Small print shops decorate caps, toys, tool handles and housings in up to four colours. Printing one colour at a time means loading each part four times and losing the register between colours. They need a floor-standing automated pad printing machine: the operator loads a part, starts the cycle and takes the part off with all four colours on it. One person must be able to change and wash the inks at the machine, and to set each colour's position by hand.

The machine works in a shop with ink, solvent vapour and dust, for one or two shifts a day. If it is stopped, or loses current or air, the pads must not come down.

The maker is a small machine builder. Tooling for any one part must pay back within two years, and two fitters assemble each machine without special equipment.

| Item | Target or limit |
|---|---|
| Volume | 200 machines a year |
| Works cost | under 5,000 euros |
| Image, each colour | 120 x 70 mm |
| Shop's printing plates | steel, 100 x 150 x 10 mm |
| Shop's pads | up to 140 mm long; 60° dovetail back, neck 26 mm, height 7 mm |
| Part with fixture | up to 180 mm tall, 5 kg |
| Force on any one pad | at least 700 N |
| Register between colours | within 0.05 mm |
| Output in four colours | 400 parts an hour |
| Width x depth x height | 950 x 850 x 1,500 mm |
| Mass | up to 200 kg |
| Supply | 220 V, 50 Hz, 500 W; air at 6 bar |

The designer's answer:

**Ink on a 150 mm plate**

The plates settle the inking first. A sealed ink cup wipes cleanly and keeps solvent in, but for an image 70 wide it needs a ring of about 90, and it has to park clear of the image. That takes 120 + 90 = 210 mm of plate, and the shop's plates are 150 long. So I use open trays: a roller floods the plate, a blade scrapes it, and the surplus falls into a well behind.

Four trays stand side by side at a pitch of 130, each 122 wide. One beam carries four pads and picks up all four images in one stroke. The part then has to meet each pad in turn. I could move the trays sideways, but the steel plates alone weigh 4 x 1.18 kg and the ink would slop. Moving the part is easier, so it rides on a shuttle under the pads.

The pads also travel forward from plate to part. From the plate's middle to the tray's front is 84 mm, and half a 140 pad is 70, so they need 154. I give the carriage 160. That leaves 6 mm, or 1 mm with the tray trimmed fully forward. If the tray is fully swivelled as well, the longest pad has to sit a few millimetres further forward in its shoe.

**One outer pad pressing alone**

Only the pad above the part presses, and an outer pad is 195 off the middle. Four separate pad cylinders would avoid that lever but need four guides and four sets of valves, which the cost aim doesn't allow. One 50 mm cylinder gives 1,178 N at 6 bar, and two 25 mm rods guide the beam.

The rods' bushes turn that lever into friction. With bearing centres 80 apart and a friction of 0.1, the outer pad gets 1,178 / (1 + 0.1 x 4 x 195 / 160) = 790 N. Bushes no longer than the 52 mm carriage, with the same liners, would have centres 32 apart and leave about 530 N, which misses the target. So the brass bushes are 100 long, with a dry PTFE-lined liner at each end. Each rod carries 790 x 195 / 2 = 77 N m, which is 50 MPa, and is pressed 28 deep into the beam.

The carriage runs on two hardened 25 mm shafts, 174 apart. An outer pad loads the nearer shaft with 790 x 282 / 174 = 1.28 kN. When that pad picks up alone, near mid-span, it bends the shaft with about 96 N m, or 63 MPa, and puts about 975 N on the front ball bush, whose static rating is 2,180 N. A 32 mm cylinder pulls the carriage with 415 N, and a regulator lowers its push from 483 to the same.

All this hangs from a C-shaped body. The pad force acts 463 ahead of the column's middle, so it bends the column with 545 N m. The uncut left wall alone would take that at about 7 MPa. A welded body would have to be machined after welding anyway. At 200 a year a pattern should pay, so I sand-cast it in A356 with 11 mm walls that take the screws directly. The pedestal under it is laser-cut, bent and welded S235.

**Putting four colours on top of each other**

An air cylinder with four hard stops would be the cheapest shuttle, but every stop would need setting. A belt on a 20 mm radius pulley turns 0.05 mm into 0.14° of motor angle. A ball screw of lead 10 turns it into 1.8°, so I use the screw, with a preloaded bearing pair at the motor end and a floating bearing at the other.

At 3,000 rpm it runs 500 mm/s. To accelerate 10 kg at 10 m/s² the motor needs 0.16 N m for the load and 0.40 for screw and rotor, against 1.27 rated. This is the only servo axis; air does the rest, for cost.

Each tray stands on a cross slide, a length slide and a swivel top, trimmed by ±5 mm and ±3°. Brass gibs hold the slides, and a lock screw holds the swivel. The trim screws have 0.35 of end play, so reversing a knob loses about a third of a turn. The setting is approached from one side.

The table has to take a 180 mm part. At its lowest the work plate is 758 above the floor, so the part's top is at 938. That is also the height of the trays' front rims, and leaves 66 for a pad under the shoes. The knee is cast iron on a dovetail, raised by a 16 mm screw of lead 2. The lead angle is only 2.5°, so it locks itself. Its thrust bearing is rated at 18 kN and sees about 1.5.

**Blades and washing**

The blades come down on the plate 7 mm behind its front edge and wipe off the rear edge into the well. A rigid bar would need four plates at exactly one height, so each blade floats on its own spring. The spring presses with 22 N, and with 0.7 N more on a plate 0.1 higher. A pivot lets each blade level itself. The 12 mm roller climbs a 20° ramp, and a ground bevel on the plate's rear edge carries that ramp on; without it the roller would meet a square step.

One screw releases blade and roller together. One thumb screw then frees the tray, which lifts out with its plate and ink. Its pad has to come off first, as the lifted tray's rear wall leaves only 33 mm under the shoe. At 800 trays a year a gravity die should pay. The plates are hardened O1. The pad beam, shuttle bed, cover and work plate have constant sections, so they are sawn from profiles.

**Stops, leads and assembly**

The pad valve's spring return sends the beam up when current fails, and a pilot-operated check valve keeps it up without air. The stop button opens two channels: one drops the contactor, the other cuts the valves' supply and the drive's enable. The carriage then has air on both sides of its piston. At 6 bar on each, the difference in areas would push it forward with 68 N, so a regulator on the rear cover holds the side without the rod at 6 x 415 / 483 = 5.2 bar. It is set with a gauge before the cover goes on. Leads and tubes rise through the hollow column, and four tubes follow the carriage in a loop. Motor and signal leads hang in a loop to the shuttle, with a plug each.

The stand is welded and coated first, then the body is bolted on from below. The shafts go in through the carriage. The beam is fitted from below before the trays are in the way. The shuttle is built on the bench. Its floating bearing is pressed onto the loose screw, so that the force never passes through the preloaded pair.

**Against the targets**

- **Image, plates, pads:** met, except for the plates' bevel and the inking of a tray trimmed forward. The blade is 88 wide for a 70 image, and the tray seats and pad shoes fit the shop's tooling. Plates that the shop already has need the rear bevel ground on, which the buyer has yet to accept. With a tray trimmed fully forward, the roller stops 5 mm short of the front of a 120 mm image, so the inking there is to be tested. The roller can't go further: the blade's jaw is 1.5 mm ahead of it, and the blade lands only 2 mm inside a plate trimmed fully back. So each cross slide has a line 1 mm wide cut into its top, whose whole width shows in front of the length slide once that stands 2 mm back from the middle. A 120 mm image is set between there and the stop at 5 mm, where the roller reaches its front even with the tray fully swivelled.
- **Part:** 5 kg is met, as the shuttle drive is sized with it. 180 mm leaves 66 for the pad; the height of the shop's pads has to be asked.
- **Pad force:** not shown yet. An outer pad gets 790 N at a friction of 0.1, but under 700 above 0.14, so the liners' friction has to be measured.
- **Register:** to be tested. At a 40 mm stroke an outer pad's load bends the guide rods and tips the beam by about 1.5 mrad, which is 0.3 mm up at that pad and 0.2 sideways at its shoe. The shafts add to that, and so does the table, which an outer station loads 195 off its middle. That repeats, so the tray trims can take it out.
- **Output:** to be tested. Carriage, pads, blades and shuttle need 1.07 + 1.37 + 0.3 + 1.56 = 4.3 s at full speed. The target allows 9 s, including starts, stops, drying and loading.
- **Size:** met without the guard, 842 wide with the table fully swivelled, 752 deep (about 800 over the air jet's hanging tube) and 1,357 high.
- **Mass:** not shown with the guard; an estimated 180 kg leaves 20 for it.
- **Supply:** met. The shuttle's 0.56 N m at 3,000 rpm is 176 W and the 24 V supply gives at most 60, which leaves half of the 500 W for losses; air at 6 bar.
- **Pads stay up:** met in the circuit for raised pads, unless a tube bursts behind the check valve, which has to move from the rear cover to the cylinder. Its leakage, and a loss of air during a down stroke, are to be tested; there a pressure switch has to drop the pad valve.
- **Cost:** not costed. The single servo, the shared pad cylinder, the castings and the profiles serve it.
- **Volume and tooling:** the pattern, the die and the profiles are chosen for 200 a year; their payback is not costed. Whether two fitters can lift the body and press in the rods without special equipment has to be worked out.
- **One person:** setting is met, by knobs and thumb screws; washing is to be tried.
- **Shop and shifts:** open. Solvent cracks the filter's polycarbonate bowl, so it has to become metal. The vapour's fire risk at the vented electrics and the liners' life in dust have to be worked out.

Some weak spots remain, and the first can't stay. The model below has no front guard, no certified safety relay and no dump valve, so its front is open to hands. Safe loading is missed, and that holds up the release. A guard round pads and shuttle must keep them out, with an interlocked loading door that opens on all four trays; its room, its mass and its share of the 9 s have to be worked out. At that door a safety relay must cut the valves and the drive's torque, then vent the air through a soft-start dump valve once the pads are up. Whether friction keeps the carriage still after a stop is to be tested; its regulator evens out the two sides only while the supply is at 6 bar. Neighbouring trays have 8 mm between them, and a full swivel takes 7 of that, so they can't both use their full 5 mm towards each other. The scatter of the guide rods' press fit, and of the fixed bearings' clamp, still needs testing.

design.py (build123d, millimetres) builds the pieces and their assembly, and ends with product, the parts list, where each made piece names the folder of its shop programs. Its other words: bodies: what moves as one, the first standing still; joins: how the copies of a body hold; joints: a tree, each at 0 in the pose drawn; stops: copies that meet at the end of a range; couples: gears, screws, belts and cables; followers: pushed along until they touch; springs: their two ends; cables: drawn only; order: each copy with the way it comes from, and how far; show: about six seconds of the product at work; carries: the load of its use; yearly: how many are made in a year; spec: the ratings, loads, sizes and flows of such a product; drives: what moves each axis; tools: tool points with their payload. Part 1 of 6:

FILE: design.py
"""Four-colour open-tray pad printer with a servo shuttle.

x runs from the operator to the back, y to the operator's left, z up. The pieces of one unit share that unit's origin.
"""
import functools
import math
from dataclasses import dataclass, replace

from build123d import *


ADD, CUT, KEEP = Mode.ADD, Mode.SUBTRACT, Mode.INTERSECT
BACK, FRONT, LEFT, RIGHT, UP, DOWN = (1, 0, 0), (-1, 0, 0), (0, 1, 0), (0, -1, 0), (0, 0, 1), (0, 0, -1)
SIDES = (-1, 1)
PITCH = {3: 0.5, 4: 0.7, 5: 0.8, 6: 1, 8: 1.25, 10: 1.5, 12: 1.75}  # ISO 261, coarse
CORE = {3: 2.5, 4: 3.3, 5: 4.2, 6: 5, 8: 6.8, 10: 8.5, 12: 10.2}  # tap drills
CLEAR = {3: 3.4, 4: 4.5, 5: 5.5, 6: 6.6, 8: 9, 10: 11}  # ISO 273, medium
CAP_HEAD = {3: (5.5, 2.5), 4: (7, 3), 5: (8.5, 4), 6: (10, 5), 8: (13, 6), 10: (16, 8)}  # ISO 4762: head, key
COUNTERBORE = {3: 6.5, 4: 8.2, 5: 9.8, 6: 11.2, 8: 14.5, 10: 17.5}
BUTTON_HEAD = {3: (5.7, 1.65, 2), 4: (7.6, 2.2, 2.5), 5: (9.5, 2.75, 3), 6: (10.5, 3.3, 4)}  # ISO 7380: head, height, key
SET_KEY = {4: 2, 5: 2.5, 6: 3, 8: 4}  # ISO 4026
CLINCH = {4: (5.4, 7.9), 5: (6.4, 8.7)}  # self-clinching nuts: shank, body
LEAD_IN = 0.5
FLANK = math.tan(math.radians(30))  # all dovetails are of 60 degrees
SLIDE_PLAY = 0.06  # at each flank
SMALL_GIB, LARGE_GIB = 4, 8  # thickness, along the screws
DIMPLE_PLAY = 0.2
BRASS_TIP = (1.9, 0.9)  # of a set screw M4: diameter and length
DRAFT = 1
ORIGIN = [(0, 0, 0)]
HERE = Location()


# ---------------------------------------------------------------- features that all pieces are built from

def both(half):
    return -half, half


def about(middle, width):
    return middle - width / 2, middle + width / 2


def step(point, way, by):
    return tuple(round(p + w * by, 3) for p, w in zip(point, way))


def against(way):
    return tuple(-w for w in way)


def facing(point, way, across=None):
    """The place at point whose z is way."""
    return Location(Plane(point, across or (LEFT if abs(way[0]) > 0.99 else Vector(BACK) - Vector(way).normalized() * Vector(way).normalized().X), way))


def mirrored(half):
    """A whole outline from its half on the positive side."""
    return [*half, *[(-p[0], *p[1:]) for p in reversed(half)]]


def outline(axis, at, points):
    """A sketch square to axis. Points are (y, z), (x, z) or (x, y); a third number rounds that corner."""
    plane = {"x": Plane.YZ.offset(at), "y": Plane.XZ.offset(-at), "z": Plane.XY.offset(at)}[axis]
    with BuildSketch(plane) as sketch:
        Polygon(*[p[:2] for p in points], align=None)
        for u, v, radius in [p for p in points if len(p) > 2 and p[2]]:
            fillet(sketch.vertices().sort_by_distance((u, v, 0))[0], radius)
    return sketch.sketch


def corners(u, v, radius=0):
    return [(u[0], v[0], radius), (u[1], v[0], radius), (u[1], v[1], radius), (u[0], v[1], radius)]


def prism(axis, span, points, mode=ADD):
    """An outline extruded along an axis, over span."""
    extrude(outline(axis, min(span), points), abs(span[1] - span[0]), dir={"x": BACK, "y": LEFT, "z": UP}[axis], mode=mode)


def block(x, y, z, mode=ADD, r=0, axis="z"):
    """A box between limits, its edges along axis rounded by r."""
    span, u, v = {"x": (x, y, z), "y": (y, x, z), "z": (z, x, y)}[axis]
    prism(axis, span, corners(u, v, r), mode)


def drafted(points, half, mode=ADD, draft=DRAFT):
    """A side outline, drawn on the parting y = 0 and drawn off to both sides with draft."""
    face = outline("z", 0, points).face()
    wing = Plane.XZ * Solid.extrude_taper(face if face.normal_at().Z > 0 else -face, Vector(UP) * half, draft)
    add(wing.fuse(wing.mirror(Plane.XZ)), mode=mode)


def tapered(points, z, height, draft, mode=ADD):
    """A plan outline at the level z, which narrows by draft as it rises by height, or sinks if that is negative."""
    face = outline("z", 0, points).face()
    solid = Solid.extrude_taper(face if face.normal_at().Z > 0 else -face, Vector(UP) * abs(height), draft)
    add(Pos(0, 0, z) * (solid if height > 0 else solid.mirror(Plane.XY)), mode=mode)


def flank_edges(part):
    """The edges round the two side faces of a casting."""
    edges = [e for f in part.faces() if abs(f.normal_at().Y) > 0.9 for e in f.edges()]
    return [e for e in edges if sum(e.is_same(other) for other in edges) == 1]


def creases(part):
    """The edges where two faces meet at an angle."""
    faces = [(f, f.edges()) for f in part.faces()]
    normals = [(e, [f.normal_at(e @ 0.5) for f, edges in faces if e in edges]) for e in part.edges()]
    return [e for e, pair in normals if len(pair) == 2 and pair[0].dot(pair[1]) < 0.9]


def turned(profile, points=ORIGIN, way=UP, mode=ADD):
    """A profile of (diameter, height) pairs, revolved about way at each of the points."""
    with BuildSketch(Plane.XZ) as sketch:
        Polygon(*[(d / 2, z) for d, z in profile], align=None)
    solid = Solid.revolve(sketch.sketch.face(), 360, Axis.Z)
    add([facing(p, way) * solid for p in points], mode=mode)


def rod(points, way, d, length, mode=ADD, edge=0):
    ends = [(d - 2 * edge, 0), (d, edge), (d, length - edge), (d - 2 * edge, length)] if edge else [(d, 0), (d, length)]
    turned([(0, 0), *ends, (0, length)], points, way, mode)


def hole(points, way, d, depth):
    rod(points, way, d, depth, CUT)


def seat(points, way, d, depth, through=True):
    """A reamed or bored hole with lead-ins. A blind one has a flat floor."""
    end = [(d, depth - LEAD_IN), (d + 2 * LEAD_IN, depth), (0, depth)] if through else [(d, depth), (0, depth)]
    turned([(0, 0), (d + 2 * LEAD_IN, 0), (d, LEAD_IN), *end], points, way, CUT)


def tapped(points, way, d, depth, through=False):
    """A thread at its major diameter; a blind one with the rest of its core hole."""
    below = depth + 2.5 * PITCH[d]
    end = [(0, depth)] if through else [(CORE[d], depth), (CORE[d], below), (0, below + 0.3 * CORE[d])]
    turned([(0, 0), (d, 0), (d, depth), *end], points, way, CUT)


def slot(axis, span, start, end, width, mode=CUT):
    """A slot with round ends between two centres."""
    with BuildSketch({"x": Plane.YZ.offset(span[0]), "y": Plane.XZ.offset(-span[0]), "z": Plane.XY.offset(span[0])}[axis]) as sketch:
        SlotCenterPoint(((start[0] + end[0]) / 2, (start[1] + end[1]) / 2), end, width)
    extrude(sketch.sketch, span[1] - span[0], dir={"x": BACK, "y": LEFT, "z": UP}[axis], mode=mode)


def hexagon(points, way, flats, length, mode=ADD):
    with BuildSketch() as sketch:
        RegularPolygon(flats / 2, 6, major_radius=False)
    solid = Solid.extrude(sketch.sketch.face(), (0, 0, length))
    add([facing(p, way) * solid for p in points], mode=mode)


def dovetail(middle, root, crest, neck, play=0):
    """Section of a dovetail: neck wide at the level root, wider at the level crest."""
    narrow = neck / 2 + play
    wide = narrow + abs(crest - root) * FLANK
    return [(middle - narrow, root), (middle + narrow, root), (middle + wide, crest), (middle - wide, crest)]


def groove(middle, root, crest, neck, gib=0):
    """Section of the groove that runs on that dovetail; a gib of that thickness lies on its negative side."""
    return dovetail(middle - gib / 2, root, crest + math.copysign(0.5, crest - root), neck + gib, SLIDE_PLAY)


def flank_at(neck, height):
    """Where the brass tip of a set screw, at height over the root, meets a dovetail's flank."""
    return neck / 2 + (height + BRASS_TIP[0] / 2) * FLANK


def gib_section(tail, thick):
    return [(0, 0), (-tail * FLANK, tail), (-tail * FLANK - thick, tail), (-thick, 0)]


def dimple_floor(thick, height, d):
    """How far from the flank's root the drill for a screw of size d stops, just in the gib with its whole width."""
    return thick + (height - (d + DIMPLE_PLAY) / 2) * FLANK - 0.2


def dimple_at(neck, thick, height, d):
    """Where that screw's tip sits in the cone of its dimple."""
    return neck / 2 + dimple_floor(thick, height, d) - 0.3 * (0.2 * d + DIMPLE_PLAY)


def gib(tail, thick, length, height, screws):
    """A strip along x between a dovetail's flank and its screws, which are (x, size). Their tips keep it in place."""
    with BuildPart() as strip:
        prism("x", both(length / 2), gib_section(tail, thick))
        for x, d in screws:
            drill, depth = d + DIMPLE_PLAY, thick + tail - dimple_floor(thick, height, d)
            turned([(0, 0), (drill, 0), (drill, depth), (0, depth + 0.3 * drill)], [(x, -thick - tail, height)], LEFT, CUT)
    return strip.part


def folded(path, thickness, radius):
    """Section of bent sheet. The path is its outer face and turns left at every bend."""
    ways = [(Vector(*b) - Vector(*a)).normalized() for a, b in zip(path, path[1:])]
    inward = [Vector(-w.Y, w.X) for w in ways]
    mitres = [inward[0], *[(a + b) / (1 + a.dot(b)) for a, b in zip(inward, inward[1:])], inward[-1]]
    bent = [0 < i < len(path) - 1 for i in range(len(path))]
    outer = [(*p, (radius + thickness) * b) for p, b in zip(path, bent)]
    inner = [(p[0] + m.X * thickness, p[1] + m.Y * thickness, radius * b) for p, m, b in zip(path, mitres, bent)]
    return outer + inner[::-1]


@dataclass(frozen=True)
class Screws:
    """A set of like screws: where their heads bear, the way they point, the length that they clamp, and the units that have them."""
    name: str
    kind: str
    d: int
    length: int
    seats: list
    way: tuple
    grip: float = 0
    units: tuple = (HERE,)

    def on(self, unit, own=None):
        """The same screws, as a piece of another unit sees them."""
        moves = [unit.inverse() * u for u in ([own] if own else self.units)]
        way = (Location((0, 0, 0), moves[0].orientation) * Pos(self.way)).position
        return replace(self, seats=[tuple((m * Pos(p)).position) for m in moves for p in self.seats], way=tuple(round(w, 9) for w in way))

    def clear(self, sunk=0, through=None, play=0, washer=0):
        """Clearance holes, with counterbores if the heads are sunk; play widens both, for a setting."""
        bore, wide = CLEAR[self.d] + play, COUNTERBORE[self.d] + play
        head = [(0, -sunk), (wide, -sunk), (wide, washer)] if sunk else [(0, 0)]
        turned([*head, (bore, washer), (bore, through or self.grip), (0, through or self.grip)], self.seats, self.way, CUT)

    def pierce(self, sheet):
        """Holes for their self-clinching nuts, in a sheet too thin to tap."""
        hole([step(p, self.way, self.grip) for p in self.seats], self.way, CLINCH[self.d][0], sheet)

    def nuts(self, sheet):
        return [u * facing(step(p, self.way, self.grip + sheet), self.way) * make_clinch_nut(self.d) for u in self.units for p in self.seats]

    def tap(self, through=0, lead=0):
        """Their threads: blind, or through a wall of that thickness; lead starts them early, on a drafted face."""
        mouths = [step(p, self.way, self.grip - lead) for p in self.seats]
        tapped(mouths, self.way, self.d, lead + (through or math.ceil(self.length - self.grip + 2 * PITCH[self.d])), bool(through))

    def copies(self):
        return [u * facing(p, against(self.way)) * make_screw(self.kind, self.d, self.length) for u in self.units for p in self.seats]

    def names(self, unit=None):
        count = len(self.seats)
        numbers = range(count * len(self.units)) if unit is None else range(unit * count, (unit + 1) * count)
        return [f"{self.name}-{n + 1}" for n in numbers]


def locks(name, kind, d, length, tips, way, wall, units=(HERE,)):
    """Screws whose tips bear on another piece, after wall millimetres of thread."""
    return Screws(name, kind, d, length, [step(p, way, -length) for p in tips], way, length - wall, units)


CAP, BUTTON, GRUB, TIPPED, THUMB, PIVOT, HINGE, GUIDE, KING = "ISO4762", "ISO7380", "ISO4026", "brass tip", "thumb", "pivot", "hinge", "guide", "king"
SHOULDER = {PIVOT: (6, 4, 10, 4.5), HINGE: (6, 6, 10, 4.5), GUIDE: (8, 16, 13, 5.5), KING: (10, 10, 16, 7)}  # shoulder diameter and length; diameter and height of the ISO 7379 head
THUMB_HEAD = {4: (16, 9.5), 5: (20, 11.5)}  # DIN 464


@functools.cache
def make_screw(kind, d, length):
    shank = [(0, -length), (0.8 * d, -length), (d, 0.1 * d - length)]
    with BuildPart() as screw:
        if kind == CAP:
            (head, key), top = CAP_HEAD[d], d
            turned([*shank, (d, 0), (head, 0), (head, 0.9 * d), (0.9 * head, d), (0, d)])
        elif kind == BUTTON:
            head, top, key = BUTTON_HEAD[d]
            turned([*shank, (d, 0), (head, 0), (head, 0.15 * top), (0.85 * head, 0.55 * top), (1.3 * key, top), (0, top)])
        elif kind == GRUB:
            top, key = 0, SET_KEY[d]
            turned([*shank, (d, 0), (0, 0)])
        elif kind == TIPPED:  # drawn in one with its tip
            (tip, out), top, key = BRASS_TIP, 0, SET_KEY[d]
            turned([(0, -length), (tip, -length), (tip, out - length), *[(u, z + out) for u, z in shank[1:]], (d, 0), (0, 0)])
        elif kind == THUMB:
            (head, top), key = THUMB_HEAD[d], 0
            turned([*shank, (d, 0), (head / 2, 0), (head / 2, 0.6 * top), (head, 0.6 * top), (head, top - 0.5), (head - 1, top), (0, top)])
        else:
            (pin, reach, head, top), key = SHOULDER[kind], CAP_HEAD[d][1] - 1
            turned([*shank, (d, -reach), (pin - 0.04, -reach), (pin - 0.04, 0), (head, 0), (head, top - 0.5), (head - 1, top), (0, top)])
        if key:
            hexagon([(0, 0, top)], DOWN, key, 0.35 * d if kind == BUTTON else 0.55 * d, CUT)
    return screw.part


def make_clinch_nut(d):
    shank, body = CLINCH[d]
    with BuildPart() as part:
        turned([(d, -0.9), (shank, -0.9), (shank, 0), (body, 0), (body, 2), (d, 2)])
    return part.part


def ring(bore, outside, width):
    with BuildPart() as part:
        turned([(bore, 0), (outside, 0), (outside, width), (bore, width)])
    return part.part


def coil(spring):
    wire, outside, _, _, fitted = spring
    return ring(outside - 2 * wire, outside, fitted)


def pin(d, length):  # ISO 2338
    with BuildPart() as part:
        rod(ORIGIN, UP, d, length, edge=0.1 * d)
    return part.part


# ---------------------------------------------------------------- main sizes

HEIGHT = 1355
STATION_PITCH = 130
STATIONS = [(i - 1.5) * STATION_PITCH for i in range(4)]
CARRIAGE_STROKE, PAD_STROKE, BLADE_STROKE = 160, 75, 15
BLADE_LIFT = BLADE_STROKE - 1  # the cylinder runs to its own end; the last millimetre goes into the hangers' springs
SHUTTLE_TRAVEL = 3 * STATION_PITCH + 30

# stand
BASE_LENGTH, BASE_HALF, BASE_TOP, BASE_SHEET = 724, 228, 47, 4.76
ANCHOR_HOLE, ANCHOR_INSET = 16, 23
PED_FRONT, PED_BACK, PED_HALF, PED_TOP, PED_SHEET, PED_LID = 242, 704, 174, 662, 3.04, 9.53
PED_INSIDE = PED_HALF - PED_SHEET
PED_FLANGE = 30  # the left side is a screwed panel
RAMP_TOE, RAMP_TOP = 14, 87
RAMP_SLOPE = math.degrees(math.atan2(RAMP_TOP - BASE_TOP, PED_FRONT - RAMP_TOE))
DOORWAY_X, DOORWAY_Z = (295, 651), (105, 610)
DOOR_GAP, DOOR_DEPTH, DOOR_SHEET, DOOR_SWING = 2, 18, 1.52, 93
DOOR_PIVOT = (DOORWAY_X[1] - 11, -PED_HALF + 10)
LUG_SHEET = 6.35
LATCH = Pos(352, -PED_HALF, 385)
FRONT_HOLES = {"pedal": (-125, 118), "servo": (133, 386), "jet": (133, 354)}
GROMMET_HOLE, SMALL_GLAND, LARGE_GLAND, GLAND_PLAY = 12, 12, 25, 0.2
FRONT_BORES = {"pedal": SMALL_GLAND + GLAND_PLAY, "servo": LARGE_GLAND + GLAND_PLAY, "jet": GROMMET_HOLE}
INLET = Pos(PED_BACK, 100, 170)
DOOR_STUD = facing((DOOR_PIVOT[0] - 45, DOOR_SHEET - PED_HALF, 160), LEFT)
STUD_FLANGE, STUD_LENGTH, TAG = (5.5, 0.8), 10, (4.3, 9, 1)  # weld stud M4, ISO 13918, and its ring terminal
PEDAL = Pos(RAMP_TOE, 0, BASE_TOP) * Rot(0, -RAMP_SLOPE, 0) * Pos(50, -128, PED_SHEET)
PEDAL_PIVOT, PEDAL_SWING = (12, 0, 9), 4

# control plate
PLATE_SHEET, BOSS_HEIGHT = 1.9, 15
CONTROLS = Pos(473, PED_INSIDE - BOSS_HEIGHT - PLATE_SHEET, 357)
CONTROL_SIZE = (330, 470)
RAIL_LEVELS, DIN_LENGTH = (150, -10), 300  # EN 60715 rail, 35 x 7.5
BOARD_SIZE, BOARD_HOLES, BOARD_SPACER, BOARD_SHEET = (120, 70), (110, 60), 10 - PLATE_SHEET, 1.6
BOARD_AT = (-70, -150)
BOARD_TERMINALS, BOARD_SUPPLY, BOARD_INPUTS, BOARD_OUTPUTS = 32, -38, 12, [(i - 2.5) * 16 for i in range(6)]
DRIVE_AT = (95, -135)

# body
HEAD_HALF, COLUMN_HALF, FOOT_HALF = 113, 132, 152
WALL = 11
NOSE_X, POST_X, POST_BACK, BOSS_X, THROAT_X, REAR_X, FOOT_X = 7, 60, 82, 435, 500, 706, 250
NOSE_Z, POST_Z, WINDOW_Z, THROAT_Z, FOOT_Z = 1206, 1146, 1210, 1122, 813
FLARE_Z = (1092, 1225)
GUIDE_PAD = 732  # top of the pad that the lift guide is screwed to
HEAD_FLOOR = WINDOW_Z + 16
LEAN, STOCK = 2, 5  # what the draft and the machining add at the parting
SHAFT_D, SHAFT_Y, SHAFT_Z, SHAFT_LENGTH = 25, 87, 1170, 395
SHAFT_LEAD = 2  # a long cone at each end leads the shaft through the bushes' seals and into its seats
PANEL_X, PANEL_HALF, PANEL_Z, PANEL_SHEET = NOSE_X + 2, 104, (1213, 1348), 1.9
SCREEN = Pos(PANEL_X - PANEL_SHEET, -24, 1280)
SCREEN_FACE, SCREEN_CASE = (144, 88), (124, 68)
STOP_BUTTON = facing((PANEL_X - PANEL_SHEET, 70, 1304), FRONT)
LID_X, LID_HALF, LID_Z = (90, 485), 100, HEIGHT - 2
REAR_SEAT, REAR_HALF, REAR_OPENING, REAR_COVER_Z, MOUNT_Z = REAR_X - 4, 106, 76, (838, 1114), (1115, 1225)
REAR_SHEET, MOUNT_SHEET = 3.04, 6.35
GUARD_X, GUARD_Z, GUARD_SHEET = (77, 423), (1157, 1227), 3
HOOD_X, HOOD_Z, HOOD_LIP, HOOD_HALF, HOOD_SHEET = 29, (1143, 1191), 1166, 110, 1.52
SETTERS = tuple(Pos(x, -HEAD_HALF, 1283) for x in (129, 335))
SETTER_SIZE, SETTER_SHEET, SETTER_SLOT, SETTER_KEY = (53, 107), 6.35, 8, 12
SETTER_RANGE, SETTER_BLOCK = (-30, 18), 28
AIR_PANEL = Pos(594, -COLUMN_HALF, 980)
AIR_PANEL_SIZE, AIR_PANEL_SHEET = (176, 174), 1.9
GAUGE_AT, REGULATOR_AT, THROTTLES = (-38, 38), (-42, -24), [(x, z) for z in (-13, -35) for x in (10, 35)]
FILTER = Pos(546, -195, 776)
FILTER_SHEET = 1.9
AIR_MAIN = (FILTER.position.X - 96, -FOOT_HALF, FILTER.position.Z - 20)
MANIFOLD = Pos(REAR_SEAT, 0, 975)
VALVE_Y = [(i - 1.5) * 24 for i in range(4)]
CHECK_VALVE = Pos(REAR_SEAT, -24, 1078)  # keeps the pad beam up when the air is off
CHECK_SIZE, CHECK_PORTS, CHECK_FITTING = (22, 36, 50), 20, 14  # its block; its ports' pitch and their height
CARRIAGE_REGULATOR, REGULATOR_PORTS = Pos(REAR_SEAT, 24, 1078), 36  # beside it, in a block of the same size

# carriage; origin on the pad axis, at the height of the shafts
PAD_X, BLADE_X = 300, 393
CARRIAGE = Pos(PAD_X, 0, SHAFT_Z)
CARRIAGE_X, CARRIAGE_HALF, CARRIAGE_Z = (-50, 115), 110, 26
BALL_BUSH, BUSH_SPAN, CARRIAGE_TAIL = (25, 40, 58), 146, 53  # ISO 10285
BUSH_X = (CARRIAGE_X[0], CARRIAGE_X[0] + BUSH_SPAN)
BLADE_AXIS = BLADE_X - PAD_X
GUIDE_D, GUIDE_Y, GUIDE_BUSH, GUIDE_FLANGE, GUIDE_TOP = 25, 49, 32, (40, 14), 1310
GUIDE_BUSH_LENGTH = 100
GUIDE_LINER = (28, 20)  # wrapped bush, ISO 3547: outside and length
GUIDE_SEAT = 28  # the rods are pressed so deep into the beam, and carry an outer pad's moment in bending
BLADE_ROD_D, BLADE_ROD_Y, BLADE_BUSH = 12, 40, (18, 20, 24, 3)
# wire, outside, active coils, free and fitted length
RETURN_SPRING = (1.6, 18, 8, 58, 42)
HANGER_SPRING = (1, 8, 4, 15, 13)  # 22 N with the blade down, and 0.7 N more on a plate that lies 0.1 higher
SWIVEL_SPRING = (0.9, 8, 7, 22.5, 14)
SPRING_FITTED = RETURN_SPRING[4]
ROD_SEAT = 6  # how deep the other rods stand in beam and bar
# bore, stroke, width, screws apart, their thread, length, rod, rod's shoulder, its thread
PAD_CYLINDER = (50, PAD_STROKE, 65.5, 46.5, 8, 45 + PAD_STROKE, 16, 8, 10)  # ISO 21287
BLADE_CYLINDER = (32, BLADE_STROKE, 47, 32.5, 6, 44 + BLADE_STROKE, 12, 7, 8)  # ISO 21287
LONG_CYLINDER = (32, CARRIAGE_STROKE, 47, 32.5, 6, 94 + CARRIAGE_STROKE, 12, 26, 10)  # ISO 15552
PORT = 9.73  # G1/8
BLADE_ORIFICE = 0.7  # in both ports of the blade cylinder: under 100 mm/s
FLAG_SHEET = 4.76

# pad beam and holders; origin under the beam
BEAM_Z = 1082
BEAM = Pos(PAD_X, 0, BEAM_Z)
HOLDERS = tuple(Pos(PAD_X, y, BEAM_Z) for y in STATIONS)
BEAM_HALF, BEAM_WIDE, BEAM_FLANGE, BEAM_TOP, BEAM_CROWN = 256, 29, 19, 45, 162
TAIL, LOCK_LEVEL = 7, 3.8  # height of the small dovetails, and of their lock screws
BEAM_NECK, HOLDER_NECK = 28, 26
SADDLE_HALF, SADDLE_X, SADDLE_Z, CROSS_Z, SHOE_Z = 33, (-29, 35), -21, -31, (-78, -57)
SHOE_X, SHOE_HALF, STEM_D, SPIGOT_D = (-32, 42), 35, 14, 12

# blade bar; origin behind the lift axis, at the level of the plates
PLATE_TOP, BAR_RODS = 932, -10
BAR = Pos(BLADE_X - BAR_RODS, 0, PLATE_TOP)
HANGERS = tuple(BAR * Pos(0, y, 0) for y in STATIONS)
BAR_HALF, BAR_FRONT, BAR_BACK, BAR_Z = 245, -19, 11, (90, 133)
HANGER_THICK, HANGER_HALF, HANGER_TOP, HANGER_FLOAT = SHOULDER[GUIDE][1] - 0.1, 35, BAR_Z[1] + 7, 3
ROCKER_HALF, ROCKER_X, ROCKER_Z, KING_Z, ROCK = 41, (1.1, 10.9), (28, 81), 72, 2
ROCKER_PIN, ROCKER_PIN_Y = 4, 26
BLADE_TIP, BLADE_LEAN = (-11, 0, BLADE_LIFT), 15  # it lands at rest, 7 inside the plate's front edge, and wipes the ink off the rear edge into the well
CLAMP = Pos(BLADE_TIP) * Rot(0, BLADE_LEAN, 0)
CLAMPS = tuple(h * CLAMP for h in HANGERS)
BLADE_HALF, BLADE_HEIGHT, BLADE_SHEET, BLADE_BEVEL, BLADE_LAND = 44, 25, 0.46, 18, 0.1
CLAMP_SHEET, CLAMP_Z, JAW_SHEET = 6.35, (6, 42), 3.04
LINK_X, LINK_LEVELS, LINK_SHEET, LINK_TRAVEL = 6, (33, 53), 3.04, 23
LINK_Y = ROCKER_HALF + 0.5
ROLLER_D, AXLE_D = 12, 8
ROLLER_AT = (2, -2)  # with the blades up it still hangs in the ink; it drives a wave up the well's ramp, and rolls it over the plate by its own weight

# tray stages; origin under the stage beam
STAGE_X, STAGE_Z, PACKER_SHEET = 320, 823, 12.7
STAGE_BEAM = Pos(STAGE_X, 0, STAGE_Z)
STAGES = tuple(Pos(STAGE_X, y, STAGE_Z) for y in STATIONS)
STAGE_LONG, STAGE_HALF, STAGE_LEVELS = 57, 48, (20, 45, 72, 90)
STAGE_TRIM, STAGE_TURN = 5, 3
STAGE_BEAM_HALF = STATIONS[-1] + STAGE_HALF + STAGE_TRIM
STAGE_NECKS, STAGE_SPIGOT, STAGE_PIN, STAGE_PIN_X = (60, 50), (40, 17), 4, (-18, 38)
STAGE_GIB_SCREWS, TURN_LOCK_Z = both(24), 61
TRIM_AT, CROSS_TRIM_AT, KEEPER_SHEET = (-28, 58), (-70, 10), 4.76
TRIM_END_PLAY = 0.35  # of a trim screw on its keeper, whose plate keeps its rolled thickness
TRIM_NUT_Y, TRIM_NUT_FLANGE = (-37, -23), 5
TONGUE_X, TONGUE_HALF, EAR_X, EAR_TOP, TURN_AT = -74, 8, (-73, -36), 87, (-66, 79.5)
EAR_Y = (TONGUE_HALF + SWIVEL_SPRING[4], 34)
PACKER_Y, STAGE_END_SHEET = 127, 6.35
TRAY_X, TRAY_HALF, TRAY_RIM, TRAY_BACK, TRAY_KNEE, TRAY_WALL = (-104, 146), 61, 115, 135, 38, 5
CLICHE, CLICHE_X = (150, 100, 10), -95  # the ink unit's plate; an image of 120 x 70 lies 20 to 140 behind its front edge, and a pad of 140 clears blade clamp and tray
TRAY_LEDGE, WELL_DEPTH, WELL_RAMP = 1.5, 13, 20  # under the plate's top; the ramp's angle
CLICHE_BEVEL = TRAY_LEDGE + 0.5  # depth of the bevel that carries the ramp on up to the plate's top
TRAY_SPIGOT, TRAY_SPIGOT_X, TRAY_CLAMP_Z = (30, 13), -18, 81.5
TRAY_PIN, TRAY_PIN_AT = 6, (48, -20)
CLICHE_Z = PLATE_TOP - STAGE_Z - CLICHE[2]

# table; origin on the pedestal's front, at the height of the knee's top
KNEE_Z = 762
TABLE = Pos(PED_FRONT, 0, KNEE_Z)
LIFT_RANGE, TABLE_TRIM, TABLE_TURN = (-140, 15), 15, 3  # at its lowest, a part 200 tall stands 46 under the pad shoes
GUIDE_Z, GUIDE_HALF, GUIDE_THICK, LIFT_TAIL, LIFT_NECK = (-252, 33), 100, 10, 12, 144
KNEE_FRONT, KNEE_HALF, KNEE_LIP, KNEE_DEPTH, KNEE_WALL = -234, 100, 44, 125, 13
TABLE_TAIL, TABLE_NECK = 14, 124
TABLE_GIB_X = (-212, -26)
LIFT_X, LIFT_D, LIFT_LEAD, LIFT_BOSS, LIFT_END = -111, 16, 2, -48, -350
LUG_TOP, LUG_THICK, LUG_HALF = -220, 30, 28
THRUST = (25, 42, 11)  # bearing 51105
THRUST_Z = LUG_TOP - 5
WHEEL_D, WHEEL_HUB = 128, 26
WHEEL_Z = THRUST_Z + THRUST[2] + 5
SLIDE_X, SLIDE_HALF, SLIDE_TOP, SWIVEL_HALF, SWIVEL_TOP, SWIVEL_X = (-194, -40), 108, 20, 137, 41, -130
FEED_Z, FEED_D, FEED_NUT_X = -31, 10, (-192, -170)
FEED_WALL = KNEE_FRONT + 16
FEED_JOURNAL = FEED_NUT_X[0] - TABLE_TRIM - KNEE_FRONT - 2

# shuttle; origin under the middle of the bed
SHUTTLE = TABLE * Pos(SWIVEL_X, 0, SWIVEL_TOP)
SHUTTLE_AT = -165
SLIDER = SHUTTLE * Pos(0, SHUTTLE_AT, 0)
BED_Y, BED_HALF, BED_TOP, BED_FLOOR, BED_LEDGE, RAIL_SEAT = (-342, 315), 67, 48, 10, 13, 12
END_THICK = (12, 14)
COVER_Y = (BED_Y[0] - END_THICK[0], BED_Y[1] + END_THICK[1])
COVER_HALF, COVER_Z, COVER_WALL = 54, (60, 72), 3
RAIL_X, RAIL_WIDTH, RAIL_LENGTH, RAIL_PITCH, BLOCK_Y, BLOCK_TOP = 38, 15, 600, 40, 55, RAIL_SEAT + 16
SCREW_Z, SCREW_D, SCREW_LEAD, SCREW_HALF = 33, 16, 10, 315
SLIDER_HALF, SLIDER_DECK, SLIDER_TOP = 85, 58, 77
BUFFER_LENGTH = SCREW_HALF - SLIDER_HALF - SHUTTLE_TRAVEL // 2
BUFFERS = [(s * 42, 42) for s in SIDES]
BLOCK_THICK, CAP_SHEET = 22, 3.04
MOTOR_DOWEL, MOTOR_DOWELS = (5, 40), [(s * 44, 22) for s in SIDES]  # centre the motor spacer on the bearing block
MOTOR_Y, MOTOR_SIDE, MOTOR_PILOT, MOTOR_CIRCLE, MOTOR_SHAFT, MOTOR_LENGTH = -399, 60, 50, 70, 14, 100  # 60 mm servo flange
BOX_Y, BOX_HALF, BOX_SHEET = (-508, BED_Y[0] - END_THICK[0]), 53, 1.21
BOX_HOLES = [(-446, 18), (-414, 18), (-414, 46)]  # in its back: signal lead, motor lead, the switches' leads
MOTOR_LEADS = 25  # from the motor's axis to where its two leads leave it
BOX_STUD = SHUTTLE * facing((BOX_HALF, -446, 46), BACK)
COUPLING_Z, COUPLING_LENGTH, COUPLING_HUB = -37, 34, 11
SCREW_AT = SHUTTLE * facing((0, -SCREW_HALF, SCREW_Z), LEFT)
COUPLING_AT = SCREW_AT * facing((0, 0, COUPLING_Z), DOWN)
PLUG_ENDS = ((82, -366, 742), (98, -280, 634))
PLUG_RUN = Vector(PLUG_ENDS[1]) - Vector(PLUG_ENDS[0])
PLUG_WAY = tuple(PLUG_RUN.normalized())
SIGNAL_PLUG, MOTOR_PLUG = (30, 68), (22, 56)  # across and long; they hang one after the other, each beside the other's lead
MOTOR_PLUG_AT = step(step(PLUG_ENDS[1], PLUG_WAY, -MOTOR_PLUG[1] - 12), FRONT, 15)
WORK_X, WORK_HALF, WORK_THICK, T_SLOTS = (-69, 92), 88, 18, (-40, 0, 40, 80)
SWITCH_Y = (STATIONS[0] - 22, STATIONS[0] + 35, STATIONS[-1] + 22)  # limit, home, limit: the limits trip between the outer stations and the buffers
JET = SLIDER * Pos(-BED_HALF, 0, 67)
JET_ELBOW, JET_ELBOW_LEG, JET_ELBOW_TURN = (-14, 36, 3), 19, 45  # turned to the front, so that its tube passes ahead of the knee and the star knob
JET_INLET_WAY = tuple(Vector(DOWN).rotate(Axis.Y, JET_ELBOW_TURN))
JET_INLET = step(JET_ELBOW, JET_INLET_WAY, JET_ELBOW_LEG)
HOSE_PATH = [(-14, -30, 4), (-15, -52, 9), (-21, -79, 22), (-10, -99, 31), (18, -101, 35), (55, -100, 38), (91, -100, 49), (113, -100, 64), (126, -100, 79)]
NOZZLE_WAY = (0.99, 0, 0.14)
HOSE_DROP = 18  # for printing it is bent down, under the neighbouring pad


# ---------------------------------------------------------------- screws
# The pivots, the stages' gib screws, and the fixing screws of all that the carriage and the shuttle move, are set with medium thread lock; so are the studs of the lift screw, the push rods and the stems.
# Only the rocker pivots are dry: blade and roller come off by this one screw for washing, and the tray then lifts out.

def grid(us, vs):
    return [(u, v) for u in us for v in vs]


DOOR_PINS = [Screws(name, HINGE, 5, 12, [(*DOOR_PIVOT, z - way[2] * 6)], way, 6) for name, z, way in (("Lower door pin", DOORWAY_Z[0], DOWN), ("Upper door pin", DOORWAY_Z[1], UP))]
INLET_SCREWS = Screws("Inlet screw", BUTTON, 3, 8, [(3, y, 0) for y in both(20)], FRONT, 3, (INLET,))
CONTROL_SCREWS = Screws("Control plate screw", CAP, 6, 10, [(x, 0, z) for x, z in grid(both(150), both(220))], LEFT, PLATE_SHEET, (CONTROLS,))
DIN_SCREWS = Screws("Mounting rail screw", BUTTON, 4, 6, [(x, -1, z) for x, z in grid(both(140), RAIL_LEVELS)], LEFT, 1, (CONTROLS,))
DRIVE_SCREWS = Screws("Drive screw", CAP, 4, 8, [(DRIVE_AT[0], -4, DRIVE_AT[1] + z) for z in both(76)], LEFT, 4, (CONTROLS,))
BOARD_SCREWS = Screws("Board screw", BUTTON, 3, 6, [(BOARD_AT[0] + x, -BOARD_SPACER - BOARD_SHEET, BOARD_AT[1] + z) for x, z in grid(both(BOARD_HOLES[0] / 2), both(BOARD_HOLES[1] / 2))], LEFT, BOARD_SHEET, (CONTROLS,))
EARTH_SCREW = Screws("Earth screw", CAP, 4, 6, [(-140, -1, -90)], LEFT, 1, (CONTROLS,))
FRAME_EARTH_SCREW = Screws("Frame earth screw", CAP, 4, 6, [(-PED_SHEET - 1, 0, 70)], BACK, 1, (INLET,))
BODY_EARTH_SCREW = Screws("Body earth screw", CAP, 4, 8, [(590, -122, PED_TOP - TAG[2])], UP, TAG[2])
SIDE_SCREWS = Screws("Side panel screw", BUTTON, 5, 10, [(x, PED_HALF, z) for x, z in grid((PED_FRONT + 20, PED_BACK - 20), (90, 270, 450, 630))], RIGHT, PED_SHEET)
BODY_BOLTS = Screws("Body bolt", CAP, 10, 25, [(x, y, PED_TOP - PED_LID - 2) for x, y in grid((305, 640), both(120))], UP, PED_LID + 2)
PANEL_SCREWS = Screws("Panel screw", BUTTON, 4, 12, [(PANEL_X - PANEL_SHEET, y, z) for y, z in grid(both(97), (1221, 1340))], BACK, PANEL_SHEET)
SCREEN_SCREWS = Screws("Screen screw", BUTTON, 3, 6, [(PANEL_SHEET, y, z) for y, z in grid(both(46), both(39.5))], FRONT, PANEL_SHEET, (SCREEN,))
LID_SCREWS = Screws("Top cover screw", BUTTON, 4, 10, [(x, y, LID_Z + PANEL_SHEET) for x, y in grid((120, 290, 460), both(93))], DOWN, PANEL_SHEET)
REAR_SCREWS = Screws("Rear cover screw", BUTTON, 4, 10, [(REAR_SEAT + REAR_SHEET, y, z) for y, z in grid(both(87), (875, 1095))], FRONT, REAR_SHEET)
MOUNT_SCREWS = Screws("Mount screw", CAP, 6, 16, [(REAR_SEAT + MOUNT_SHEET, y, SHAFT_Z + z) for y, z in grid(both(87), both(35))], FRONT, MOUNT_SHEET)
LONG_CYLINDER_SCREWS = Screws("Carriage cylinder screw", CAP, 6, 20, [(REAR_SEAT + MOUNT_SHEET, y, SHAFT_Z + z) for y, z in grid(*[both(LONG_CYLINDER[3] / 2)] * 2)], FRONT, MOUNT_SHEET)
GUARD_SCREWS = [Screws(name, BUTTON, 4, 10, [(x, s * (HEAD_HALF + GUARD_SHEET), 1219) for x in (GUARD_X[0] + 35, GUARD_X[1] - 35)], (0, -s, 0), GUARD_SHEET) for name, s in (("Right guard screw", -1), ("Left guard screw", 1))]
HOOD_SCREWS = Screws("Hood screw", BUTTON, 5, 10, [(POST_X - HOOD_SHEET, y, 1177) for y in both(61)], BACK, HOOD_SHEET)
SHAFT_LOCKS = locks("Shaft set screw", GRUB, 6, 10, [((POST_X + POST_BACK) / 2, y, SHAFT_Z - SHAFT_D / 2) for y in both(SHAFT_Y)], UP, 14)
SETTER_SCREWS = Screws("Depth plate screw", BUTTON, 4, 16, [(x, -SETTER_SHEET, z) for x, z in grid(both(18), both(44))], LEFT, SETTER_SHEET, SETTERS)
SETTER_STOPS = Screws("Depth stop screw", BUTTON, 5, 12, [(0, -SETTER_SHEET, SETTER_RANGE[1] + SETTER_BLOCK / 2 + 2.5)], LEFT, 0, SETTERS)
SETTER_SWITCH_SCREWS = Screws("Depth switch screw", BUTTON, 3, 12, [(0, 24, z) for z in both(9)], RIGHT, 7, SETTERS)
AIR_PANEL_SCREWS = Screws("Air panel screw", BUTTON, 4, 10, [(x, -AIR_PANEL_SHEET, z) for x, z in grid(both(80), both(79))], LEFT, AIR_PANEL_SHEET, (AIR_PANEL,))
FILTER_WALL = -FOOT_HALF - FILTER.position.Y
FILTER_SCREWS = Screws("Filter bracket screw", BUTTON, 5, 10, [(x, FILTER_WALL - FILTER_SHEET, 12) for x in both(22)], LEFT, FILTER_SHEET, (FILTER,))
MANIFOLD_SCREWS = Screws("Manifold screw", BUTTON, 4, 12, [(REAR_SHEET, y, z) for y, z in grid(both(52), both(20))], FRONT, REAR_SHEET, (MANIFOLD,))
CHECK_SCREWS = Screws("Check valve screw", BUTTON, 4, 10, [(REAR_SHEET, 0, z) for z in both(20)], FRONT, REAR_SHEET, (CHECK_VALVE,))
REGULATOR_SCREWS = replace(CHECK_SCREWS, name="Carriage regulator screw", units=(CARRIAGE_REGULATOR,))
VALVE_SCREWS = Screws("Valve screw", CAP, 3, 35, [(-52, y + s * 6, s * 22) for y in VALVE_Y for s in SIDES], BACK, 27, (MANIFOLD,))

BUSH_SCREWS = [Screws(name, BUTTON, 6, 12, [step((x, s * (SHAFT_Y + 16), 20.5), way, -1.6) for s in SIDES], way, 1.6, (CARRIAGE,)) for name, x, way in zip(("Front bush screw", "Rear bush screw"), BUSH_X, (BACK, FRONT))]
PAD_CYLINDER_SCREWS = Screws("Pad cylinder screw", CAP, 8, 55, [(x, y, CARRIAGE_Z - 42) for x, y in grid(*[both(PAD_CYLINDER[3] / 2)] * 2)], UP, 42, (CARRIAGE,))
BLADE_CYLINDER_SCREWS = Screws("Blade cylinder screw", CAP, 6, 60, [(BLADE_AXIS + x, y, -CARRIAGE_Z) for x, y in grid(*[both(BLADE_CYLINDER[3] / 2)] * 2)], UP, 2 * CARRIAGE_Z, (CARRIAGE,))
BEAM_SCREWS = Screws("Beam screw", CAP, 8, 50, [(0, 0, 3)], UP, BEAM_TOP - ROD_SEAT - 3, (BEAM,))
GUIDE_ROD_SCREWS = Screws("Guide rod screw", CAP, 8, 30, [(0, y, 3) for y in both(GUIDE_Y)], UP, BEAM_TOP - GUIDE_SEAT - 3, (BEAM,))
FLAG_SCREW = Screws("Flag screw", CAP, 8, 20, [(PAD_X, -GUIDE_Y, GUIDE_TOP + FLAG_SHEET)], DOWN, FLAG_SHEET)
SADDLE_FLANK = flank_at(BEAM_NECK, LOCK_LEVEL)
SADDLE_LOCKS = locks("Saddle set screw", TIPPED, 4, 10, [(-SADDLE_FLANK, 0, -LOCK_LEVEL)], BACK, -SADDLE_X[0] - SADDLE_FLANK, HOLDERS)
CROSS_FLANK = flank_at(HOLDER_NECK, LOCK_LEVEL)
CROSS_LOCKS = locks("Holder set screw", TIPPED, 4, 10, [(0, -CROSS_FLANK, SADDLE_Z + LOCK_LEVEL)], LEFT, SADDLE_HALF - CROSS_FLANK, HOLDERS)
SHOE_LOCKS = locks("Shoe set screw", GRUB, 6, 25, [(0, 1 - SPIGOT_D / 2, SHOE_Z[1] - 6)], LEFT, SHOE_HALF + 1 - SPIGOT_D / 2, HOLDERS)
PAD_LOCKS = locks("Pad set screw", GRUB, 4, 16, [(18, -CROSS_FLANK - 2, SHOE_Z[0] + LOCK_LEVEL)], LEFT, SHOE_HALF - CROSS_FLANK - 2, HOLDERS)

BAR_SCREWS = Screws("Bar screw", CAP, 6, 40, [(BAR_RODS, y, BAR_Z[0] + 8) for y in (-BLADE_ROD_Y, 0, BLADE_ROD_Y)], UP, BAR_Z[1] - ROD_SEAT - BAR_Z[0] - 8, (BAR,))
SPRING_TOP = SHAFT_Z + CARRIAGE_Z + BLADE_BUSH[3] + SPRING_FITTED
SPRING_SCREWS = Screws("Spring screw", CAP, 6, 12, [(BLADE_X, y, SPRING_TOP + 1.6) for y in both(BLADE_ROD_Y)], DOWN, 1.6)
HANGER_SCREWS = Screws("Hanger screw", GUIDE, 6, 27, [(BAR_BACK + SHOULDER[GUIDE][1], 0, z) for z in (BAR_Z[0] + 9, BAR_Z[1] - 9)], FRONT, SHOULDER[GUIDE][1], HANGERS)
HANGER_SPRING_TOP = HANGER_TOP + HANGER_SPRING[4]
PRESSURE_SCREWS = Screws("Hanger thumb screw", THUMB, 4, 30, [(BLADE_TIP[0], 0, HANGER_SPRING_TOP)], DOWN, HANGER_SPRING_TOP - BAR_Z[1], HANGERS)  # sets its blade's force, 5 N a turn
KING_PINS = Screws("Rocker pivot", KING, 8, 22, [(BAR_BACK - 10, 0, KING_Z)], BACK, 10, HANGERS)
CLAMP_SCREWS = Screws("Clamp screw", BUTTON, 4, 16, [(-CLAMP_SHEET, y, 36) for y in both(28)], BACK, CLAMP_SHEET, CLAMPS)
JAW_SCREWS = Screws("Jaw screw", BUTTON, 4, 10, [(-CLAMP_SHEET, y, 16) for y in (-30, 0, 30)], BACK, CLAMP_SHEET + BLADE_SHEET, CLAMPS)
LINK_PINS = [Screws(name, PIVOT, 5, 12, [(LINK_X, s * (ROCKER_HALF + 4), z) for z in LINK_LEVELS], (0, -s, 0), 4, HANGERS) for name, s in (("Right link pivot", -1), ("Left link pivot", 1))]
AXLE_SCREWS = [Screws(name, BUTTON, 4, 10, [(ROLLER_AT[0], s * (LINK_Y + LINK_SHEET), ROLLER_AT[1])], (0, -s, 0), LINK_SHEET, HANGERS) for name, s in (("Right axle screw", -1), ("Left axle screw", 1))]

STAGE_BOLTS = Screws("Stage beam screw", CAP, 8, 35, [(x, y, 11) for x, y in grid(both(45), both(PACKER_Y))], DOWN, 11 + PACKER_SHEET, (STAGE_BEAM,))
STAGE_END_SCREWS = [Screws(name, CAP, 8, 20, [(x, s * (STAGE_BEAM_HALF + STAGE_END_SHEET), 12) for x in both(13)], (0, -s, 0), STAGE_END_SHEET, (STAGE_BEAM,)) for name, s in (("Right stage end screw", -1), ("Left stage end screw", 1))]
STAGE_DIMPLES = [dimple_at(neck, SMALL_GIB, LOCK_LEVEL, 4) for neck in STAGE_NECKS]
UPPER_FRONT = -STAGE_LONG + 3 + STAGE_TRIM + 1
UPPER_MIDDLE = (UPPER_FRONT + STAGE_LONG) / 2
STAGE_LOCKS, CROSS_GIBS = [locks(name, kind, 4, length, [(-STAGE_DIMPLES[0], y, STAGE_LEVELS[0] + LOCK_LEVEL)], BACK, STAGE_LONG - STAGE_DIMPLES[0], STAGES)
                           for name, kind, length, y in (("Stage lock screw", THUMB, 25, STAGE_GIB_SCREWS[1]), ("Cross gib screw", GRUB, 20, STAGE_GIB_SCREWS[0]))]
STAGE_GIBS = locks("Stage gib screw", GRUB, 4, 16, [(UPPER_MIDDLE + x, -STAGE_DIMPLES[1], STAGE_LEVELS[1] + LOCK_LEVEL) for x in STAGE_GIB_SCREWS], LEFT, STAGE_HALF - STAGE_DIMPLES[1], STAGES)
SPIGOT_PLAY, SPIGOT_NECK = 0.06, 3
TURN_NECK, TRAY_NECK = [d - SPIGOT_PLAY - SPIGOT_NECK for d, _ in (STAGE_SPIGOT, TRAY_SPIGOT)]
TURN_LOCKS = locks("Swivel lock screw", THUMB, 5, 45, [(-TURN_NECK / 2, 0, TURN_LOCK_Z)], BACK, -UPPER_FRONT - TURN_NECK / 2, STAGES)
# the swivel screw turns the tray by 0.6 degrees a turn against a spring; the counter screw guides that spring, and is then run up to the tongue
TURN_SCREWS, COUNTER_SCREWS = [locks(name, THUMB, 4, 30, [(TURN_AT[0], s * tip, TURN_AT[1])], (0, -s, 0), EAR_Y[1] - tip, STAGES) for name, s, tip in (("Swivel screw", -1, TONGUE_HALF), ("Counter screw", 1, TONGUE_HALF + 4))]
KEEPER_SCREWS = Screws("Keeper screw", BUTTON, 4, 12, [(-STAGE_LONG - KEEPER_SHEET, TRIM_AT[0] + y, 37) for y in both(8)], BACK, KEEPER_SHEET, STAGES)
CROSS_KEEPER_SCREWS = Screws("Cross keeper screw", BUTTON, 4, 12, [(x, -STAGE_HALF - KEEPER_SHEET, 37) for x in (-40, -26)], LEFT, KEEPER_SHEET, STAGES)
TRIM_NUT_SCREWS = Screws("Trim nut screw", BUTTON, 4, 12, [(-STAGE_LONG - TRIM_NUT_FLANGE, TRIM_NUT_Y[1] + y, CROSS_TRIM_AT[1]) for y in (9, 21)], BACK, TRIM_NUT_FLANGE, STAGES)
TRAY_SCREWS = locks("Tray screw", THUMB, 4, 45, [(TRAY_SPIGOT_X - TRAY_NECK / 2, 0, TRAY_CLAMP_Z)], BACK, TRAY_SPIGOT_X - TRAY_NECK / 2 - TONGUE_X, STAGES)  # clamps the tray's spigot, from outside
CLICHE_LOCKS = locks("Plate set screw", GRUB, 5, 8, [(CLICHE_X, 0, CLICHE_Z + 4)], BACK, CLICHE_X - TRAY_X[0], STAGES)  # with thread sealant, against the ink

GUIDE_FACE = -GUIDE_THICK - LIFT_TAIL
GUIDE_LOW_SCREWS = Screws("Lower guide screw", CAP, 8, 25, [(-12, y, z) for y, z in grid(both(52), (-215, -135))], BACK, 12 + PED_SHEET, (TABLE,))
GUIDE_TOP_SCREWS = Screws("Upper guide screw", CAP, 8, 25, [(-12, y, GUIDE_PAD - 20 - KNEE_Z) for y in both(52)], BACK, 12, (TABLE,))
LIFT_STOP = Screws("Lift stop screw", CAP, 6, 8, [(-GUIDE_THICK, 90, LIFT_RANGE[1] + 5)], BACK, 0, (TABLE,))
LUG_SCREWS = Screws("Lug screw", CAP, 8, 30, [(-10, y, LUG_TOP - LUG_THICK / 2) for y in both(16)], FRONT, -GUIDE_FACE - 10, (TABLE,))
LIFT_DIMPLE = dimple_at(LIFT_NECK, LARGE_GIB, LIFT_TAIL / 2, 8)
LIFT_LOCKS = locks("Lift lock screw", CAP, 8, 25, [(-GUIDE_THICK - LIFT_TAIL / 2, -LIFT_DIMPLE, z) for z in (-81, -103)], LEFT, KNEE_HALF - LIFT_DIMPLE, (TABLE,))
TABLE_LOCKS, TABLE_GIBS = [locks(name, kind, d, 35, [(x, -dimple, -TABLE_TAIL / 2) for x in places], LEFT, KNEE_HALF - dimple, (TABLE,))
                           for name, kind, d, places in (("Table lock screw", CAP, 8, (-159, -106)), ("Table gib screw", GRUB, 6, (-177, -134))) for dimple in [dimple_at(TABLE_NECK, LARGE_GIB, TABLE_TAIL / 2, d)]]

GIB_NUT_Y = -KNEE_HALF - 0.95  # on the knee's drafted side
FEED_NUT_SCREWS = Screws("Feed nut screw", CAP, 5, 30, [(sum(FEED_NUT_X) / 2 + x, 0, 9) for x in both(5.5)], DOWN, 9 + TABLE_TAIL, (TABLE,))
COLLAR_LOCK = locks("Collar set screw", GRUB, 5, 5, [(FEED_WALL + 5.5, 0, FEED_Z + FEED_D / 2 - 0.02)], DOWN, 5, (TABLE,))
WHEEL_LOCK = locks("Handwheel set screw", GRUB, 5, 8, [(LIFT_X - WHEEL_HUB / 2, 0, WHEEL_Z + 5)], BACK, 8, (TABLE,))
SWIVEL_SCREWS = Screws("Swivel clamp screw", CAP, 8, 40, [(SWIVEL_X + 79, y, SWIVEL_TOP + 1.6) for y in both(40)], DOWN, SWIVEL_TOP + 1.6 - SLIDE_TOP, (TABLE,))
BED_SCREWS = Screws("Bed screw", CAP, 6, 20, [(x, y, -11) for x, y in grid(both(18), both(124))], UP, 11, (SHUTTLE,))

BED_PORTS = grid(both(61), (7, 42))
END_SCREWS = [Screws(name, CAP, 4, 20, [(x, y - way[1] * 8, z) for x, z in BED_PORTS], way, 8, (SHUTTLE,)) for name, y, way in (("Motor end screw", BED_Y[0], LEFT), ("Far end screw", BED_Y[1], RIGHT))]
RAIL_HOLES = [(i - 7) * RAIL_PITCH for i in range(15)]
RAIL_SCREWS = Screws("Rail screw", CAP, 3, 12, [(x, y, RAIL_SEAT + 5.5) for x, y in grid(both(RAIL_X), (-280, -160, -40, 40, 160, 280))], DOWN, 5.5, (SHUTTLE,))
BLOCKS = grid(both(RAIL_X), both(BLOCK_Y))
BLOCK_SCREWS = Screws("Slider screw", CAP, 3, 25, [(x + u, y + v, BLOCK_TOP + 21.5) for x, y in BLOCKS for u, v in grid(both(12.5), both(10))], DOWN, 21.5, (SLIDER,))
NUT_SCREWS = Screws("Ball nut screw", CAP, 5, 20, [(19 * math.cos(math.radians(a)), SLIDER_HALF + 10, SCREW_Z + 19 * math.sin(math.radians(a))) for a in range(45, 360, 90)], RIGHT, 10, (SLIDER,))
BEARING_BLOCK_SCREWS = Screws("Bearing block screw", CAP, 5, 40, [(x, -SCREW_HALF - BLOCK_THICK / 2, BED_LEDGE + 30) for x in both(30)], DOWN, 30, (SHUTTLE,))
BEARING_CAP_SCREWS = Screws("Bearing cap screw", CAP, 3, 10, [(x, CAP_SHEET - SCREW_HALF, SCREW_Z + z) for x, z in grid(both(16), both(13))], RIGHT, CAP_SHEET, (SHUTTLE,))
COUPLING_SCREWS = [Screws(name, CAP, 3, 10, [(11, COUPLING_Z - SCREW_HALF - at, SCREW_Z + 4)], DOWN, 4.5, (SHUTTLE,))
                   for name, at in (("Inner coupling screw", COUPLING_HUB / 2), ("Outer coupling screw", COUPLING_LENGTH - COUPLING_HUB / 2))]
MOTOR_BOLTS = grid(*[both(MOTOR_CIRCLE / 8 ** 0.5)] * 2)
MOTOR_SCREWS = Screws("Motor screw", CAP, 4, 60, [(x, MOTOR_Y - 6, SCREW_Z + z) for x, z in MOTOR_BOLTS], LEFT, BOX_Y[1] - MOTOR_Y + 6, (SHUTTLE,))
BOX_SCREWS = Screws("Motor box screw", BUTTON, 4, 8, [(x, (BOX_Y[1] + MOTOR_Y) / 2, 0) for x in both(35)], UP, BOX_SHEET, (SHUTTLE,))
COVER_SCREWS = Screws("Cover screw", BUTTON, 4, 10, [(x, y, COVER_Z[1]) for x, y in grid(both(30), (BED_Y[0] - END_THICK[0] / 2, BED_Y[1] + END_THICK[1] / 2))], DOWN, COVER_WALL, (SHUTTLE,))
WORK_SCREWS = Screws("Work plate screw", CAP, 4, 20, [(x, y, SLIDER_TOP + 12) for x, y in grid(both(61.5), both(65))], DOWN, 12, (SLIDER,))
LIMIT_SCREWS = Screws("Limit switch screw", CAP, 3, 12, [(BED_HALF + 7, y + v, 42) for y in SWITCH_Y for v in both(9)], FRONT, 7, (SHUTTLE,))
VANE_SCREWS = Screws("Vane screw", CAP, 3, 12, [(BED_HALF + 6.35, y, 66) for y in both(6)], FRONT, 6.35, (SLIDER,))
JET_SCREWS = Screws("Jet valve screw", CAP, 3, 30, [(-24, y, -3) for y in both(10)], BACK, 24, (JET,))

LATCH_SCREW = Screws("Latch screw", BUTTON, 4, 8, [(0, 18.5, -48)], RIGHT, 1.5, (LATCH,))
TONGUE_SCREW = Screws("Tongue screw", CAP, 4, 10, [(0, DOOR_DEPTH + PED_SHEET + 3.8, 0)], RIGHT, 3, (LATCH,))

# ---------------------------------------------------------------- stand

def make_base():
    with BuildPart() as base:
        prism("x", (0, BASE_LENGTH), folded([(BASE_HALF, 0), (BASE_HALF, BASE_TOP), (-BASE_HALF, BASE_TOP), (-BASE_HALF, 0)], BASE_SHEET, BASE_SHEET))
        hole([(x, y, BASE_TOP) for x, y in grid((ANCHOR_INSET, BASE_LENGTH - ANCHOR_INSET), both(BASE_HALF - ANCHOR_INSET - 12))], DOWN, ANCHOR_HOLE, BASE_SHEET)
    return base.part


def make_base_end():
    half, top = BASE_HALF - BASE_SHEET, BASE_TOP - BASE_SHEET
    with BuildPart() as end:
        prism("x", (0, BASE_SHEET), mirrored([(half, 0), (half, top, BASE_SHEET)]))
    return end.part
